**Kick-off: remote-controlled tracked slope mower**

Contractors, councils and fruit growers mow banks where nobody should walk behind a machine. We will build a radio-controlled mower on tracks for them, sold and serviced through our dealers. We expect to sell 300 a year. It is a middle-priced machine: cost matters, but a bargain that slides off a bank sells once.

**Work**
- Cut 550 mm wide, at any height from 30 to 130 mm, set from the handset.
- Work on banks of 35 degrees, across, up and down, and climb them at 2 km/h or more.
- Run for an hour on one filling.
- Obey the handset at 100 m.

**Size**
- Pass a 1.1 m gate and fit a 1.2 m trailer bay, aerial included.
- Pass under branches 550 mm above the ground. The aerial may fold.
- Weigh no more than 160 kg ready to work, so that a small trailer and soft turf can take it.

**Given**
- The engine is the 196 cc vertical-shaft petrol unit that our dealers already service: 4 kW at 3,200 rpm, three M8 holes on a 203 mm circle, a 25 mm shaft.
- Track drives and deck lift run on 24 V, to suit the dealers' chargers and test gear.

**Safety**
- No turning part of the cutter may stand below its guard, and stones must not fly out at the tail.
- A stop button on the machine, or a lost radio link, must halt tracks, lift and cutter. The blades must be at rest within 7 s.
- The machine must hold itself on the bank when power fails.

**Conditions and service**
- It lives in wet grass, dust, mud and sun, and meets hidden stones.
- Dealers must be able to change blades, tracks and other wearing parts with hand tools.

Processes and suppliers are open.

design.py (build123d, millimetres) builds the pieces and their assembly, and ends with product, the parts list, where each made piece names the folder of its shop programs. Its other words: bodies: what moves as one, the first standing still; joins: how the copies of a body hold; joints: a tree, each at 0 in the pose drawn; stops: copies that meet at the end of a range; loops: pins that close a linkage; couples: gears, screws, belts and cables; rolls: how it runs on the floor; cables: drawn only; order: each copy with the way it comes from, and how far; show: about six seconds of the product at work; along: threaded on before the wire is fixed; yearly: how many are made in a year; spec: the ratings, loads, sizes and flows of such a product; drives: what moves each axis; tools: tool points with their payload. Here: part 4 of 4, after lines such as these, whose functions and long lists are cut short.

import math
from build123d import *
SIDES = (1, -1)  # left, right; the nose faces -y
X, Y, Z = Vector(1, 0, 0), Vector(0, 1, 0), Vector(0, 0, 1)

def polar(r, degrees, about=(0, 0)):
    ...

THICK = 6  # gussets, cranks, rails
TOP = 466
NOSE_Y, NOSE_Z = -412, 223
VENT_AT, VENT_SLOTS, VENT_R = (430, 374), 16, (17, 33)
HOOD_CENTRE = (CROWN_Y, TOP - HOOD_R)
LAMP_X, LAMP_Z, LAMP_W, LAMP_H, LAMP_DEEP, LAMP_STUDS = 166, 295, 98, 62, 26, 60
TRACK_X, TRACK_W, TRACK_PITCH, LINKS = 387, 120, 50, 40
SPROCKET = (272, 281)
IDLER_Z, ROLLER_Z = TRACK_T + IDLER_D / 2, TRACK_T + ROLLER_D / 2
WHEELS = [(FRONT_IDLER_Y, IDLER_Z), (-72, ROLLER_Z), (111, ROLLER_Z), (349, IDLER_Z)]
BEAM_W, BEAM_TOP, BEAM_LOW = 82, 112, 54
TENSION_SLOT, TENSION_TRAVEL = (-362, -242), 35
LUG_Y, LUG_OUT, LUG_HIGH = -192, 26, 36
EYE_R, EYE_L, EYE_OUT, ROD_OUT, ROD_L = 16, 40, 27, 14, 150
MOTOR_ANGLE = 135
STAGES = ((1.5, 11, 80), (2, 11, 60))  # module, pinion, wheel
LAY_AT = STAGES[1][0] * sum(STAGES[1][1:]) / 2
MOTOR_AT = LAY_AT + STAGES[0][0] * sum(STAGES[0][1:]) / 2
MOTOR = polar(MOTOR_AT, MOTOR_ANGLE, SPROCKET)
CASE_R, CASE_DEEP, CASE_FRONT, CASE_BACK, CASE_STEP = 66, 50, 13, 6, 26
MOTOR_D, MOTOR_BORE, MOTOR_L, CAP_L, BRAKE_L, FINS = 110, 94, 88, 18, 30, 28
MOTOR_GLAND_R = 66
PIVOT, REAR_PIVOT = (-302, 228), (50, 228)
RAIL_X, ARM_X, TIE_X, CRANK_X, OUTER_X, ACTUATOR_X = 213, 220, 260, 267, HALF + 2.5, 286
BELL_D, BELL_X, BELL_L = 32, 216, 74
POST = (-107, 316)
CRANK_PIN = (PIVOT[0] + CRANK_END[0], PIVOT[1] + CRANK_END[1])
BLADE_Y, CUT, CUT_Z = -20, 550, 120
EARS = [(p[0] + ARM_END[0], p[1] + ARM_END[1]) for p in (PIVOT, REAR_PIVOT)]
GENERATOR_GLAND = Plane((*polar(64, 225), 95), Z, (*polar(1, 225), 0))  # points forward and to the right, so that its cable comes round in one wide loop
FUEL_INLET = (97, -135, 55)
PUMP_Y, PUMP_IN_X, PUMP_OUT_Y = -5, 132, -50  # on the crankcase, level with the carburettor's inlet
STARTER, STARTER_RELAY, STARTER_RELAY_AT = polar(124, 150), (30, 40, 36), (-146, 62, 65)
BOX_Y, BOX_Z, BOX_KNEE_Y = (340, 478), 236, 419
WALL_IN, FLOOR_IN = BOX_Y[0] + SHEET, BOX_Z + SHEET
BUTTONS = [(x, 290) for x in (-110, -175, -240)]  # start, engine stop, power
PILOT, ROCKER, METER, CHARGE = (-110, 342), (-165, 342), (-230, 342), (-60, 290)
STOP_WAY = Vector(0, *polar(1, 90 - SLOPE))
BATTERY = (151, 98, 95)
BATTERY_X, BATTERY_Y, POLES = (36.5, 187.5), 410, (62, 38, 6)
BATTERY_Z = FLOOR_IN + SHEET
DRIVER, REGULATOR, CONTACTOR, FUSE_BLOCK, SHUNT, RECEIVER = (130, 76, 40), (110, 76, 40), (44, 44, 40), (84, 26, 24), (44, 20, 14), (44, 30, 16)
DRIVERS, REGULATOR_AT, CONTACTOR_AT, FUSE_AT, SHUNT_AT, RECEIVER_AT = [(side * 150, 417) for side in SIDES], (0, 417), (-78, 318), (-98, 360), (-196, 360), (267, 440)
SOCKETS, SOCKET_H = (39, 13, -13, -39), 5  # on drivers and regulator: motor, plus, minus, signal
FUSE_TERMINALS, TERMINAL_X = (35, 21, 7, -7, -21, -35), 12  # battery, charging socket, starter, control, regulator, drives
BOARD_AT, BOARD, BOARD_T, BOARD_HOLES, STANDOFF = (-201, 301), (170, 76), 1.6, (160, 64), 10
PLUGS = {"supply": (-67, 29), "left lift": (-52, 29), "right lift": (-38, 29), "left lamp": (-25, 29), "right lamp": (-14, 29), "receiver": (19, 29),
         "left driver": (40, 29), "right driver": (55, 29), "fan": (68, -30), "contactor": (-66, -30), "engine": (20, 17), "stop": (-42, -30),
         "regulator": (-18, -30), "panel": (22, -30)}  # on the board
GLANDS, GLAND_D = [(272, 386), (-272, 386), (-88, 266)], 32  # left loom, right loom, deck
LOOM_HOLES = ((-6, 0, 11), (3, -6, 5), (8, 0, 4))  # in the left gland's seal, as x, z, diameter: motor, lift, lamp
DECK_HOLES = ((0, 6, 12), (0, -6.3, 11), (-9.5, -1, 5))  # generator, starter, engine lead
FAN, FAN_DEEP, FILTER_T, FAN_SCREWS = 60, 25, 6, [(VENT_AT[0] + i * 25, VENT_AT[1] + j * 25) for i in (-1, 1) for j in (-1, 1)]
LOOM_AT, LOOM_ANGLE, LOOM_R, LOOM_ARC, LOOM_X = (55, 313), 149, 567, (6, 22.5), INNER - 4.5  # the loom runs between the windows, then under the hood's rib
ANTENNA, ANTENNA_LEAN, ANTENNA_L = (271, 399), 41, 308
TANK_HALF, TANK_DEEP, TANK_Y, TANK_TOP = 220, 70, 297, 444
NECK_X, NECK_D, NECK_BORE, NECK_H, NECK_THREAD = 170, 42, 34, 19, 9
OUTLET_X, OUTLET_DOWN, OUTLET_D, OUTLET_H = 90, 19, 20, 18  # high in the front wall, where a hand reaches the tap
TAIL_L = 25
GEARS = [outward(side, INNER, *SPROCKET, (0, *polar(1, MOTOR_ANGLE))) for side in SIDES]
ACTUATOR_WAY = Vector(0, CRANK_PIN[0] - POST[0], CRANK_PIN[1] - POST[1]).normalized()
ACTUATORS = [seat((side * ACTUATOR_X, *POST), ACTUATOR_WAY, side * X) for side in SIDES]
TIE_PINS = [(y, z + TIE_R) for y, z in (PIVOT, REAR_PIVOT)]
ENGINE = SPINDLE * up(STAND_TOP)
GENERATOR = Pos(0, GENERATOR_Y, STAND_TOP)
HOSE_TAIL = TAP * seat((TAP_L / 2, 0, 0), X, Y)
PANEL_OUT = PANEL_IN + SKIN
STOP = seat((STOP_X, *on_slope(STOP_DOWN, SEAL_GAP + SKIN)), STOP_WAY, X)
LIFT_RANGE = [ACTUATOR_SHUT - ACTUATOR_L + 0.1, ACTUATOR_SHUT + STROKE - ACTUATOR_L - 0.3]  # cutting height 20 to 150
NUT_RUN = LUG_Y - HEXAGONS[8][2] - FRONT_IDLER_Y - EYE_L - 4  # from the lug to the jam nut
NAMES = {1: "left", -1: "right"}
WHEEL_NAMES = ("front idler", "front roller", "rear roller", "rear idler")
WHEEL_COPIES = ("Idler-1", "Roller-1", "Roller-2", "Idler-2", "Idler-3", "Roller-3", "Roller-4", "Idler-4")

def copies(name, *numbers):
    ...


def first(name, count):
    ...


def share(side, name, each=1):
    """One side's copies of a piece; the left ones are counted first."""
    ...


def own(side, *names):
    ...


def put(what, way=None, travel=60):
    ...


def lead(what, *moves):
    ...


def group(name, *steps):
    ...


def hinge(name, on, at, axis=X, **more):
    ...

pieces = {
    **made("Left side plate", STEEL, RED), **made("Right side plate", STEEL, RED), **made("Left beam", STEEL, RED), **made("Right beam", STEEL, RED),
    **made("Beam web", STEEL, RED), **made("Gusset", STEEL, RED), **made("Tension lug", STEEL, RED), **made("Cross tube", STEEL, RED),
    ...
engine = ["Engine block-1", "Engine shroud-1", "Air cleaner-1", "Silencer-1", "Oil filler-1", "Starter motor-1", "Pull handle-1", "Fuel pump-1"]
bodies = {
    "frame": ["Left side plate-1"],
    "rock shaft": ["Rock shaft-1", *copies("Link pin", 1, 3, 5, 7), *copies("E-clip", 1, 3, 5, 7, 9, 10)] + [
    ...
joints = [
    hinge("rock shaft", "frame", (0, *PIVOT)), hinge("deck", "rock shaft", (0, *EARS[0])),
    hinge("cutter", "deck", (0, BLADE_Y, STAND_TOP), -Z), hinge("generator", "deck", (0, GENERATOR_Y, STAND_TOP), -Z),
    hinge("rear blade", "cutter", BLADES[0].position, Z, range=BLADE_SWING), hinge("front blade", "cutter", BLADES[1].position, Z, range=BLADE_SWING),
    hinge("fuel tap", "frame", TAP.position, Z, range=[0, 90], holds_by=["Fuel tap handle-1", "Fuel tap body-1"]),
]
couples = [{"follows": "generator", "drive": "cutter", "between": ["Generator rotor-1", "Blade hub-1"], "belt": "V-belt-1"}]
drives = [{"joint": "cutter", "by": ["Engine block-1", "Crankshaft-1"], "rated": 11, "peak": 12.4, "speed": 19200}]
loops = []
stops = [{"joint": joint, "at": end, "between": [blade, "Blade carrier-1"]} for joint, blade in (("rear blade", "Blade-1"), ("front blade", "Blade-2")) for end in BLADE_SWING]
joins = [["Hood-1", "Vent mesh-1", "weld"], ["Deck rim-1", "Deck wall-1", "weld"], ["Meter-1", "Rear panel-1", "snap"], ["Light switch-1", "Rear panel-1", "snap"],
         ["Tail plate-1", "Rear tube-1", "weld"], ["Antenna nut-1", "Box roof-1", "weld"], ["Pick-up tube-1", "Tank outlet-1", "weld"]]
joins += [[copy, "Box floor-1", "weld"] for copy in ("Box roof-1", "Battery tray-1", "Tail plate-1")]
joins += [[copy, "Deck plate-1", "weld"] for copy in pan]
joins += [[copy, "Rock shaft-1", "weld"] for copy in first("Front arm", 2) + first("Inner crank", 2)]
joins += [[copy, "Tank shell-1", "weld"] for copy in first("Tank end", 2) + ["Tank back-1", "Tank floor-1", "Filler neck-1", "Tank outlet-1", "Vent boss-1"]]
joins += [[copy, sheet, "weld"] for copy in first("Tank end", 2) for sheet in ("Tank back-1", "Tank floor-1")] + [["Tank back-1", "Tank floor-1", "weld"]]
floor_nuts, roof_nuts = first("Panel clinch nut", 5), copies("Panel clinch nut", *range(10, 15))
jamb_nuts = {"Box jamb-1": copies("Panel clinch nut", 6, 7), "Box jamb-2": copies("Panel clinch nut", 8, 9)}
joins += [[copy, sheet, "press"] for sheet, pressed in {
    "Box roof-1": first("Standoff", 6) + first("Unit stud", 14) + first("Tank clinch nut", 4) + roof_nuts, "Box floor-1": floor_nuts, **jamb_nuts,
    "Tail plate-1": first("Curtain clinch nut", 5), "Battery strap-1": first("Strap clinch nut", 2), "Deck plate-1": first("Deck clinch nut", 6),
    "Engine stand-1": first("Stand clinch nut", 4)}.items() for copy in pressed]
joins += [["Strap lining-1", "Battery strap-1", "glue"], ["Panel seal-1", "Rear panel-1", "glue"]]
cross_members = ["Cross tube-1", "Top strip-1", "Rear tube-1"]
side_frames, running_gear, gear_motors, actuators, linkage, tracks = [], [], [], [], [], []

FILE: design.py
for side, name in NAMES.items():
    out, n = side * X, 1 + (side < 0)
    plate, beam = f"{name.title()} side plate-1", f"{name.title()} beam-1"
    web, boss, pad, post, rail, jamb, hub, bell = own(side, "Beam web", "Pivot boss", "Pivot pad", "Actuator post", "Top rail", "Box jamb", "Sprocket hub", "Bell crank hub")
    lugs, gussets, pegs, bushes = share(side, "Tension lug", 2), share(side, "Gusset", 3), share(side, "Hood peg", 2), share(side, "Bell crank bush", 2)
    joins += [[copy, plate, "weld"] for copy in [beam, boss, pad, post, rail, jamb, *gussets, *pegs, *cross_members, "Tail plate-1", "Box roof-1", "Box floor-1"]]
    joins += [[jamb, "Box roof-1", "weld"], [jamb, "Box floor-1", "weld"]]
    joins += [[copy, beam, "weld"] for copy in [web, lugs[0], *gussets]] + [[lugs[1], web, "weld"], [f"Hood rib-{n}", "Hood-1", "weld"], [f"Sprocket-{n}", hub, "weld"]]
    joins += [[rail, "Top strip-1", "weld"], [rail, "Box roof-1", "weld"], [f"Pin boss-{n}", f"Inner crank-{n}", "weld"]] + [[copy, plate, "glue"] for copy in share(side, "Cable clip", 4)]
    joins += [[copy, bell, "weld"] for copy in own(side, "Rear arm", "Rear crank")] + [[copy, bell, "press"] for copy in bushes] + [[f"Shaft bush-{n}", boss, "press"]]
    side_frames.append(group(f"{name} side", put(beam), put(web, -Z), put(lugs[0], out), put(lugs[1], -out), put(plate, -out), put(gussets, out + Z),
                             put([boss, pad, post, rail, *pegs], -out)))

    # Track drive
    bodies |= {f"{name} sprocket": own(side, "Output shaft", "Sprocket key", "Sprocket hub", "Sprocket", "Sprocket washer", "Sprocket nut"),
               f"{name} layshaft": [f"Layshaft-{n}"], f"{name} rotor": [f"Motor rotor-{n}"]}
    joints += [hinge(f"{name} sprocket", "frame", (side * TRACK_X, *SPROCKET)), hinge(f"{name} rotor", "frame", (side * 200, *MOTOR)),
               hinge(f"{name} layshaft", "frame", (side * 275, *polar(LAY_AT, MOTOR_ANGLE, SPROCKET)))]
    couples += [{"follows": f"{name} layshaft", "drive": f"{name} sprocket", "ratio": -STAGES[1][2] / STAGES[1][1], "between": own(side, "Layshaft", "Output shaft"), "unit": True},
                {"follows": f"{name} rotor", "drive": f"{name} layshaft", "ratio": -STAGES[0][2] / STAGES[0][1], "between": own(side, "Motor rotor", "Layshaft"), "unit": True}]
    drives.append({"joint": f"{name} sprocket", "by": own(side, "Motor stator", "Motor rotor"), "rated": 41, "peak": 82, "speed": 600, "brake": True})  # 450 under the rated load
    gear_motor = own(side, "Gear case", "Output shaft", "Shaft seal", "Layshaft", "Motor housing", "Motor stator", "Motor rotor", "Motor cap", "Motor brake")
    gear_motor += [copy for bearing in ("Output bearing", "Layshaft bearing", "Motor bearing") for copy in share(side, bearing, 2)]
    gear_motors += [lead(gear_motor, -140 * out, -20 * Y, 300 * Z), put(share(side, "Gear case bolt", 4), out), put(f"Sprocket key-{n}", Z - Y, 30),
                    group(f"{name} sprocket", put(hub), put(f"Sprocket-{n}", out)), put(f"@{name} sprocket", out, 100),
                    put(f"Sprocket washer-{n}", out), put(f"Sprocket nut-{n}", out)]
    tracks += [{"put": [f"Track-{n}"], "in_place": "wound"}]  # endless, and levered over the wheels from the side with the idler run back

    # Wheels. The front axle's screws are eased to set the tension, and the lock nuts back off to let the idler go
    # 7 mm further forward as the track wears; both stand here as fixed parts of the slide
    eyes, rods = share(side, "Tension eye", 2), share(side, "Tension rod", 2)
    washers, nuts, axle_screws = share(side, "Axle washer", 6), share(side, "Tension nut", 2), share(side, "Axle screw", 8)
    slide, turns = f"{name} tensioner", 360 * TENSION_TRAVEL / 1.25
    backed_off = {f"{name} {which} tension nut": turns for which in ("outer", "inner")}
    bodies[slide] = [*eyes, *rods, *share(side, "Rod jam nut", 2), *share(side, "Tension lock nut", 2), *axle_screws[:2], share(side, "Axle", 4)[0],
                     share(side, "Bearing spacer", 4)[0], *share(side, "Side spacer", 8)[:2], *share(side, "Wheel bearing inner ring", 8)[:2]]
    joints.append({"name": slide, "type": "slide", "on": "frame", "moves": slide, "at": [side * TRACK_X, *WHEELS[0]], "axis": list(Y), "range": [0, TENSION_TRAVEL],
                   "after": backed_off, "holds_by": [nuts[0], lugs[0]]})
    stops += [{"joint": slide, "at": 0, "between": [share(side, "Tension lock nut", 2)[0], lugs[0]]}, {"joint": slide, "at": TENSION_TRAVEL, "between": [nuts[0], lugs[0]]}]
    for joint, nut, way in zip(backed_off, nuts, SIDES):
        bodies[joint] = [nut]
        joints.append({"name": joint, "type": "screw", "on": slide, "moves": joint, "at": [side * (TRACK_X + way * (BEAM_W / 2 + ROD_OUT)), LUG_Y, IDLER_Z],
                       "axis": list(-Y), "pitch": 1.25, "range": [0, 360 * NUT_RUN / 1.25]})
    for k, place in enumerate(WHEELS):
        w, joint = 4 * (side < 0) + k + 1, f"{name} {WHEEL_NAMES[k]}"
        rings = [[f"Wheel bearing {ring} ring-{end}" for ring in ("inner", "outer")] for end in (2 * w - 1, 2 * w)]
        wheel_copy = WHEEL_COPIES[w - 1]
        bodies[joint] = [wheel_copy, rings[0][1], rings[1][1]]
        joints.append(hinge(joint, "frame" if k else slide, (side * TRACK_X, *place)))
        couples.append({"follows": joint, "drive": f"{name} sprocket", "between": [wheel_copy, f"Sprocket-{n}"], "belt": f"Track-{n}"})
        joins += [[outer, wheel_copy, "press"] for inner, outer in rings]
        running_gear += [group(joint, put(wheel_copy), put(rings[0], out), put(f"Bearing spacer-{w}", -out), put(rings[1], -out),
                               put(f"Side spacer-{2 * w - 1}", out), put(f"Side spacer-{2 * w}", -out)), put(f"@{joint}", -Z, 130), put(f"Axle-{w}", out, 100)]
    for k, way in enumerate((out, -out)):
        rod = 2 * (side < 0) + k + 1
        running_gear += [group(f"tensioner {rod}", put(eyes[k]), put(rods[k], Y, 30), put(f"Rod jam nut-{rod}", Y, 160), put(f"Tension nut-{rod}", Y)),
                         put(f"@tensioner {rod}", -Y, 250), put(f"Tension lock nut-{rod}", Y, 25),
                         put(washers[k::2], way, 20), put(axle_screws[k::2], way, 25)]

    # Lift
    pins, clips = (lambda *k: copies("Link pin", *k)), (lambda *k: copies("E-clip", *k))
    actuator = own(side, "Actuator body", "Actuator tube", "Actuator wiper")
    bodies |= {f"{name} bell crank": [bell, *own(side, "Rear arm", "Rear crank"), *bushes, *pins(2 * n, 2 * n + 4), *clips(2 * n, 2 * n + 4)],
               f"{name} tie bar": [f"Tie bar-{n}"], f"{name} actuator": actuator, f"{name} lift": [f"Actuator rod-{n}"]}
    joints += [hinge(f"{name} bell crank", "frame", (side * (BELL_X + BELL_L / 2), *REAR_PIVOT)), hinge(f"{name} tie bar", "rock shaft", (side * (TIE_X + THICK / 2), *TIE_PINS[0])),
               hinge(f"{name} actuator", "frame", (side * ACTUATOR_X, *POST)),
               {"name": f"{name} lift", "type": "slide", "on": f"{name} actuator", "moves": f"{name} lift", "at": [side * ACTUATOR_X, *POST], "axis": list(ACTUATOR_WAY), "range": LIFT_RANGE}]
    loops += [{"between": [f"{name} lift", "rock shaft"], "at": [side * ACTUATOR_X, *CRANK_PIN], "axis": list(X)},
              {"between": [f"{name} tie bar", f"{name} bell crank"], "at": [side * (TIE_X + THICK / 2), *TIE_PINS[1]], "axis": list(X)},
              {"between": ["deck", f"{name} bell crank"], "type": "slot", "along": list(Y), "at": [side * (RAIL_X + THICK / 2), *EARS[1]], "axis": list(X)}]
    drives.append({"joint": f"{name} lift", "by": own(side, "Actuator body", "Actuator rod"), "rated": 1500, "peak": 1500, "speed": 6, "brake": True})  # a self-locking screw, not a brake
    linkage += [put(f"Pivot sleeve-{n}", out), put(f"Outer crank-{n}", out), group(f"{name} pivot", put(f"Pivot bolt-{n}"), put(f"Pivot nut-{n}", -out)), put(f"@{name} pivot", out),
                group(f"{name} bell crank", put(bell), put(f"Rear arm-{n}", -out), put(f"Rear crank-{n}", out), put(bushes[0], out), put(bushes[1], -out),
                      put(f"Stub axle-{n}", out, 100), put(f"Stub washer-{n}", -out), put(f"Stub screw-{n}", -out)),
                lead(f"@{name} bell crank", -20 * out, -300 * Z), put(f"Stub bolt-{n}", out),
                put(f"Tie bar-{n}", -Y, 520), put(pins(2 * n - 1, 2 * n), out, 20), put(clips(2 * n - 1, 2 * n), -Y, 20),
                put(f"Crank pin-{n}", out), put(clips(8 + n), -Y, 20)]
    actuators += [lead(actuator + [f"Actuator rod-{n}"], -30 * out, -300 * Z), put(clips(10 + n), -Z, 20)]

INTO_BOX = 160 * Y
order = [
    *side_frames, put("@left side"), put(cross_members, -X),
    group("box", put("Box roof-1"), put(first("Standoff", 6) + first("Unit stud", 14), -Y, 20), put(first("Tank clinch nut", 4), Y, 20), put(roof_nuts, -STOP_WAY, 20),
          put("Antenna nut-1", -Z, 20), group("floor", put("Box floor-1"), put(floor_nuts, -Y, 20), put("Battery tray-1", Z)), put("@floor", -Z),
          *[step for jamb, nuts in jamb_nuts.items() for step in (group(jamb.lower(), put(jamb), put(nuts, -Y, 20)), put(f"@{jamb.lower()}", Y))]),
    put("@box", -X), group("tail", put("Tail plate-1"), put(first("Curtain clinch nut", 5), -Y, 20)), put("@tail", Y, 120),
    put("@right side", -X), put("Shaft bush-1", -X), put("Shaft bush-2", X),
    put(share(1, "Cable clip", 4), -X, 20), put(share(-1, "Cable clip", 4), X, 20),
    *[lead(own(side, "Cable gland", "Loom seal"), -20 * Y, -60 * side * X, 150 * Z) for side in SIDES], put(["Cable gland-3", "Deck loom seal-1"], -Y, 20),
    lead("Gland nut-1", 20 * Y, -20 * X, INTO_BOX), lead("Gland nut-2", 20 * Y, 20 * X, INTO_BOX), lead("Gland nut-3", 20 * Y, 30 * Z, INTO_BOX),
    lead([*first("Motor driver", 2), "Regulator-1", "Receiver-1"], 14 * Y, -20 * Z - 5 * X, INTO_BOX), lead(["Contactor-1", "Main fuse-1", "Shunt-1"], INTO_BOX),
    put(first("Unit nut", 14), Y, 20), lead("Control board-1", 10 * Y + 2 * Z, INTO_BOX), put(first("Board screw", 6), Y, 20),
    lead("Fan filter-1", 25 * X, INTO_BOX), lead("Fan-1", 25 * X, INTO_BOX), put(first("Fan screw", 4), -X), put("Antenna-1", Z),
    *running_gear, *gear_motors, *actuators,
    group("rock shaft", put("Rock shaft-1"), put("Front arm-1", X, 80), put("Front arm-2", -X, 80), put("Inner crank-1", X), put("Inner crank-2", -X),
          put("Pin boss-1", -X, 20), put("Pin boss-2", X, 20)),
    put("@rock shaft", -Z, 250), *linkage, *tracks,
    group("deck",
          group("pan", put("Deck plate-1"), put("Deck rim-1", -Z), put("Deck wall-1", -Z), put("Deck baffle-1", -Z), put("Rear guard-1", -Z), put(first("Deck rail", 2), Z), put(first("Deck clinch nut", 6), Z, 20)),
          group("power unit", put("Engine stand-1"), put(first("Stand clinch nut", 4), -Z, 20), put(engine + ["Crankshaft-1"], Z, 80), put(first("Engine bolt", 3), -Z),
                put(["Generator body-1", "Generator rotor-1"], Z, 80), put(first("Generator washer", 4), Z, 20), put(first("Generator bolt", 4), Z, 20),
                put("Crank key-1", X, 20), put("Blade hub-1", -Z), put("Hub washer-1", -Z), put("Hub bolt-1", -Z),
                {"put": ["V-belt-1"], "in_place": "wound"}),  # endless, and laid on with the generator run forward in its slots
          put("@pan"), put("@power unit", Z, 130), put(first("Stand screw", 6), -Z), put(first("Stand nut", 6), Z, 20),
          put("Belt cover-1", -Z), put(first("Cover screw", 6), -Z, 20),
          group("cutter", put("Blade carrier-1"), put(first("Blade", 2), -Z), put(first("Blade bush", 2), -Z), put(first("Blade screw", 2), -Z),
                put(first("Blade nut", 2), Z)),
          put("@cutter", -Z), put(first("Carrier screw", 4), -Z)),
    put("@deck", -Z, 400), lead("Link pin-5", -25 * X, 300 * Z), lead("Link pin-6", -25 * X, -250 * Z),
    lead("Link pin-7", 25 * X, 300 * Z), lead("Link pin-8", 25 * X, -250 * Z), put(copies("E-clip", 5, 6, 7, 8), -Y, 20),
    put("Curtain-1", Y), put("Curtain strip-1", Y), put(first("Curtain screw", 5), Y, 20),
    group("tank", put("Tank shell-1"), put(["Filler neck-1", "Vent boss-1"], Z), put("Tank outlet-1", -Y), put("Pick-up tube-1", Y, 80), put("Tank floor-1", -Z),
          put("Tank back-1", Y), put("Tank end-1", X), put("Tank end-2", -X),
          put(["Fuel tap body-1", "Fuel tap handle-1"], -Y), put("Hose tail-1", -Y), put(["Fuel cap-1", "Vent valve-1"], Z)),
    lead("@tank", -3 * Y, 220 * Z), put(first("Tank bolt", 4), -Y, 20),
    lead("Battery-1", 25 * Z, INTO_BOX), lead("Battery-2", 25 * Z, INTO_BOX),
    group("strap", put("Battery strap-1"), put(first("Strap clinch nut", 2), Z, 20), put("Strap lining-1", -Z, 110)),
    lead("@strap", 27 * Z, INTO_BOX), put(first("Strap screw", 2), -Z, 20),
    group("panel", put("Rear panel-1"), put([*first("Push button", 2), "Power button-1", "Pilot lamp-1", "Charging socket-1", "Light switch-1", "Meter-1"], Y),
          put(first("Control nut", 5), -Y), put(["Stop button body-1", "Stop button head-1"], STOP_WAY), put("Control nut-6", -STOP_WAY), put("Panel seal-1", -Y)),
    put("@panel", Y, 100), put(first("Panel screw", 9), Y, 20), put(copies("Panel screw", *range(10, 15)), STOP_WAY, 20),
    group("hood", put("Hood-1"), put("Vent mesh-1", Y / 2 - Z), put("Hood rib-1", X), put("Hood rib-2", -X),
          *[put(own(side, "Lamp base", "Lamp reflector", "Lamp lens"), -Y) for side in SIDES], put(first("Lamp nut", 4), Y, 20)),
    put("@hood", Z, 300), put(share(1, "Hood screw", 5), X, 20), put(share(-1, "Hood screw", 5), -X, 20),
]


def run(body, radius, *corners):
    """A cable's way on one body: straight between the corners, and round each at this radius."""
    corners = [Vector(corner) for corner in corners]
    ways = [(b - a).normalized() for a, b in zip(corners, corners[1:])]
    points = [(corners[0], ways[0])]
    for corner, before, after in zip(corners[1:], ways, ways[1:]):
        reach = radius * math.tan(math.radians(before.get_angle(after)) / 2)
        points += [(corner - reach * before, before), (corner + reach * after, after)]
    return [[body, list(at), list(way)] for at, way in points + [(corners[-1], ways[-1])]]


def cable(d, colour, *runs, loop=()):
    """Runs bend at a little over three diameters; the loop that follows them flexes with the deck, and bends at four and a half."""
    return {"d": d, "finish": f"{colour} rubber",
            "through": [point for bend, ways in ((3.3, runs), (4.5, loop)) for body, *corners in ways for point in run(body, bend * d, *corners)]}


def across(a, b, y, *via):
    """From a to b in the rear box, by way of the plane at y and of corners (x, z) in it."""
    return a, *[(x, y, z) for x, z in ((a[0], a[2]), *via, (b[0], b[2]))], b


def jumper(d, colour, *way):
    return cable(d, colour, ("frame", *across(*way)))


def behind(place, y, dx=0, dz=0):
    return place[0] + dx, y, place[1] + dz


def sockets(place, size, row):
    return [behind(place, WALL_IN + size[2] + SOCKET_H, x) for x in row]


def on_band(side, s, aside):
    """On the line through the two rear clips."""
    return side * LOOM_X, *polar(aside, LOOM_ANGLE + 90, polar(s, LOOM_ANGLE, LOOM_AT))


def under_rib(side, clip, beyond):
    """On the line through a front clip; both are angles down the hood."""
    return side * LOOM_X, *polar(LOOM_R / math.cos(math.radians(beyond)), 90 + clip + beyond, HOOD_CENTRE)


# Supply. 24 V: two 12 Ah batteries, with 16 mm2 leads to the fuse block and to the shunt, whose other end is the star of all returns.
# The regulator gives 28 V and up to 35 A (40 A fuse, 10 mm2), and by the shunt holds the batteries' share to 3.5 A. The charging socket has a 5 A fuse.
# Drive rail: 24 V behind the 100 A fuse and the contactor, 40 A rated and 80 A peak; each driver has its own lead and return of 10 mm2.
# Track motors, their Hall sensors and spring brakes: one driver each (20 A, 40 A peak), by an 11 mm cable with 4 mm2 phases; speed, direction and enable come from the board.
# Generator: the regulator, by a 12 mm cable of 3 x 6 mm2. Starter: 30 A behind a 40 A fuse, by an 11 mm cable of 2 x 6 mm2; its relay and the ignition: the 5 mm engine lead.
# Control rail: 24 V behind the 10 A fuse and the power button, 6 A. Actuators (2.5 A each): relays K1 and K2, by 5 mm cables. Headlamps: relay K3 and fuse F1, by 4 mm cables.
# Fuse F2, 1.1 A, feeds the fan, the panel, the stop button and the logic (5 V, 0.2 A, made on the board).
# Receiver and antenna: six pulse inputs of the board. Start, engine stop, light switch, pilot lamp and meter: the panel plug.
# The stop button's two contacts break both the supply and the return of every coil: the contactor cuts the drives and their brakes close, the lift stops, K4 earths
# the ignition, and the regulator shorts the generator, which brakes the cutter through the belt. A lost radio link does the same through the board.
# Leads of two or more cores are drawn as one cable, without their plugs
MAIN_D, BRANCH_D = 8, 6.5  # 16 and 10 mm2
plug = {name: (BOARD_AT[0] - u, BOX_Y[0] + STANDOFF + BOARD_T, BOARD_AT[1] + v) for name, (u, v) in PLUGS.items()}
left_driver, right_driver, regulator = (sockets(place, DRIVER, [side * x for x in SOCKETS]) for place, side in zip((*DRIVERS, REGULATOR_AT), (1, -1, -1)))
fuse_in, charge_fuse, starter_fuse, control_fuse, regulator_fuse, drive_fuse = sockets(FUSE_AT, FUSE_BLOCK, FUSE_TERMINALS)
(contactor_out, contactor_in), (star, shunt_in), (radio_in, radio_out) = (
    sockets(place, size, (TERMINAL_X, -TERMINAL_X)) for place, size in ((CONTACTOR_AT, CONTACTOR), (SHUNT_AT, SHUNT), (RECEIVER_AT, RECEIVER)))
poles = [Vector(x + side * POLES[0], BATTERY_Y + POLES[1], BATTERY_Z + BATTERY[2] + POLES[2] + MAIN_D / 2) for x in BATTERY_X for side in (-1, 1)]
start, engine_stop, power = (behind(place, PANEL_OUT - 34) for place in BUTTONS)
stop_tabs, antenna_foot = STOP.position - 42 * STOP_WAY, Vector(*ANTENNA, TOP - 12)
cables = [
    cable(MAIN_D, "red", ("frame", poles[1], poles[2])),
    cable(MAIN_D, "red", ("frame", poles[0], (fuse_in[0], poles[0].Y, poles[0].Z), (fuse_in[0], 400, fuse_in[2]), fuse_in)),
    cable(MAIN_D, "black", ("frame", poles[3], poles[3] - 15 * X, (190, poles[3].Y, 372), (shunt_in[0], poles[3].Y, 372), (shunt_in[0], 400, shunt_in[2]), shunt_in)),
    jumper(MAIN_D, "red", drive_fuse, contactor_in, 414),
    jumper(BRANCH_D, "red", contactor_out, left_driver[1], 417, (-145, 362)), jumper(BRANCH_D, "black", star, left_driver[2], 416, (-75, 403)),
    jumper(BRANCH_D, "red", contactor_out, right_driver[1], 409), jumper(BRANCH_D, "black", star, right_driver[2], 416),
    jumper(BRANCH_D, "red", regulator_fuse, regulator[1], 423), jumper(BRANCH_D, "black", star, regulator[2], 430),
    jumper(3, "black", star, plug["supply"], 372), jumper(3, "red", control_fuse, power, 398), jumper(3, "red", plug["supply"], power, 419),
    jumper(3, "grey", behind(SHUNT_AT, WALL_IN + SHUNT[2]), regulator[3], 397, (-170, 372)), jumper(3, "grey", plug["regulator"], regulator[3], 432, (-165, 341)),
    jumper(4, "grey", plug["left driver"], left_driver[3], 401, (-70, 383)), jumper(4, "grey", plug["right driver"], right_driver[3], 401, (-155, 427)),
    jumper(3, "grey", plug["contactor"], behind(CONTACTOR_AT, WALL_IN + CONTACTOR[2], dz=-15), 392),
    jumper(4, "grey", plug["receiver"], radio_out, 386, (-65, 396), (225, 390)),
    cable(2, "black", ("frame", radio_in, (radio_in[0], ANTENNA[1] - 12, radio_in[2]), antenna_foot - 14 * Z, antenna_foot)),
    cable(3, "black", ("frame", plug["fan"], (plug["fan"][0], 380, plug["fan"][2]), (-293, 380, VENT_AT[1] - 20), (-293, VENT_AT[0] - FAN / 2, VENT_AT[1] - 20))),
    cable(4, "yellow", ("frame", plug["stop"], (plug["stop"][0], 404, plug["stop"][2]), stop_tabs - 20 * STOP_WAY, stop_tabs)),
    jumper(4, "black", charge_fuse, behind(CHARGE, PANEL_OUT - 16), 423),
    *[jumper(2.5, "grey", plug["panel"], end, y) for end, y in (
        (start, 373), (engine_stop, 414), (behind(PILOT, PANEL_OUT - 36), 423), (behind(ROCKER, PANEL_OUT - 17), 441), (behind(METER, PANEL_OUT - 20), 405))],
]
for (side, name), (lift_way, lamp_way) in zip(NAMES.items(), (((428, (-85, 375)), (436, (-25, 397))), ((378,), (392,)))):
    hole, gland = GLANDS[side < 0], GEARS[side < 0] * Pos(MOTOR_AT - MOTOR_GLAND_R, 0, -CASE_DEEP - MOTOR_L - 6)
    tail = (ACTUATORS[side < 0] * Pos(-38, 0, 14)).position
    motor_hole, lift_hole, lamp_hole = (behind(hole, y, side * dx, dz) for y, (dx, dz, d) in zip((278, 286, 288), LOOM_HOLES))
    cables += [
        cable(11, "black", ("frame", *across((left_driver if side > 0 else right_driver)[0], motor_hole, 424), gland.position + Vector(0, 43, -43), gland.position)),
        cable(5, "black", ("frame", *across(plug[f"{name} lift"], lift_hole, *lift_way), (side * LOOM_X, 228, 424), (side * LOOM_X, 145, 374), on_band(side, -35, 2.6),
                           on_band(side, 88, 2.6)), (f"{name} actuator", tail - 20 * ACTUATOR_WAY, tail)),
        cable(4, "grey", ("frame", *across(plug[f"{name} lamp"], lamp_hole, *lamp_way), (side * LOOM_X, 229, 432), (side * LOOM_X, 141, 379), on_band(side, -30, -2.6),
                          on_band(side, 128, -2.6), under_rib(side, LOOM_ARC[0], -3), under_rib(side, LOOM_ARC[0], (LOOM_ARC[1] - LOOM_ARC[0]) / 2),
                          under_rib(side, LOOM_ARC[1], 4.5), (side * LAMP_X, -365, LAMP_Z), (side * LAMP_X, NOSE_Y + 7, LAMP_Z)))]
gland, relay = GENERATOR.position + GENERATOR_GLAND.origin, ENGINE.position + STARTER_RELAY_AT + STARTER_RELAY[1] / 2 * Y
inlet, pump_in, pump_out = (ENGINE.position + place for place in (FUEL_INLET, (PUMP_IN_X, PUMP_Y, FUEL_INLET[2]), (FUEL_INLET[0], PUMP_OUT_Y, FUEL_INLET[2])))
generator_hole, starter_hole, engine_hole = (behind(GLANDS[2], y, dx, dz) for y, (dx, dz, d) in zip((310, 266, 286), DECK_HOLES))
LOOP_X, LOOP_LEAD = -172, 65  # the generator's cable swings out to here, inside the deck's rail, and runs straight into its gland
loop_front = gland + LOOP_LEAD * GENERATOR_GLAND.z_dir
tap = HOSE_TAIL.position - TAIL_L * Y
cables += [  # these hang in loops, for the deck's travel
    cable(12, "black", ("frame", *across(regulator[0], generator_hole, 458)),
          loop=[("frame", Vector(generator_hole) - 10 * Y, Vector(generator_hole) - 40 * Y, (-115, 240, generator_hole[2])),
                ("deck", (LOOP_X, 160, gland.Z), (LOOP_X, loop_front.Y, gland.Z), loop_front, gland)]),
    cable(11, "black", ("frame", *across(starter_fuse, starter_hole, 463), (-160, 250, 215), (-160, 215, 215)), ("deck", relay + (-5, 20, -8), relay + (-5, 0, -8))),
    cable(5, "grey", ("frame", *across(plug["engine"], engine_hole, 378), (-180, 270, 225), (-180, 230, 225)), ("deck", relay + (-8, 20, 10), relay + (-8, 0, 10))),
    # The fuel hoses, without their clips
    cable(9, "black", ("frame", tap, tap - 40 * Y, (OUTLET_X, 147, 330), (170, 320, 205), (170, 235, 205)), ("deck", pump_in + (35, 40, 0), pump_in + 35 * X, pump_in)),
    cable(9, "black", ("deck", pump_out, inlet)),
]

product = {
    "name": "Remote-controlled tracked slope mower, 550 mm cut",
    "yearly": 300,
    "pieces": pieces, "bodies": bodies, "joins": joins, "joints": joints, "stops": stops, "loops": loops, "couples": couples, "drives": drives, "cables": cables, "order": order,
    "rolls": {"along": [0, -1, 0], "wheels": [["left rear idler", "Idler-2"], ["right rear idler", "Idler-4"]], "driven_by": "left rear idler"},
    "tools": [{"on": "Blade carrier-1", "at": [0, BLADE_Y, CUT_Z], "payload_kg": 0}],
    "show": [{"light": True, "move": {"left lift": -45, "cutter": 900}, "seconds": 1.8},
             {"move": {"left sprocket": 540, "right sprocket": 540, "cutter": 2160}, "seconds": 2.5, "steady": True},
             {"move": {"left lift": 0, "left sprocket": 0, "right sprocket": 0, "cutter": 2880}, "seconds": 2}],
    "spec": {"grams": 141000, "volts": 24,
             "loads": [{"joint": f"{name} sprocket", "newton_metres": 82} for name in NAMES.values()] + [{"joint": "cutter", "newton_metres": 12.4}]
             + [{"joint": f"{name} lift", "newtons": 1500} for name in NAMES.values()],
             "flows": [{"of": "petrol", "bar": 0.02, "in": [NECK_X, TANK_Y, TANK_TOP + NECK_H / 2], "out": list(tap + 3 * Y),
                        "open": {"fuel tap": 0}, "shut": {"fuel tap": 90}, "bore": 3.5}]},
}
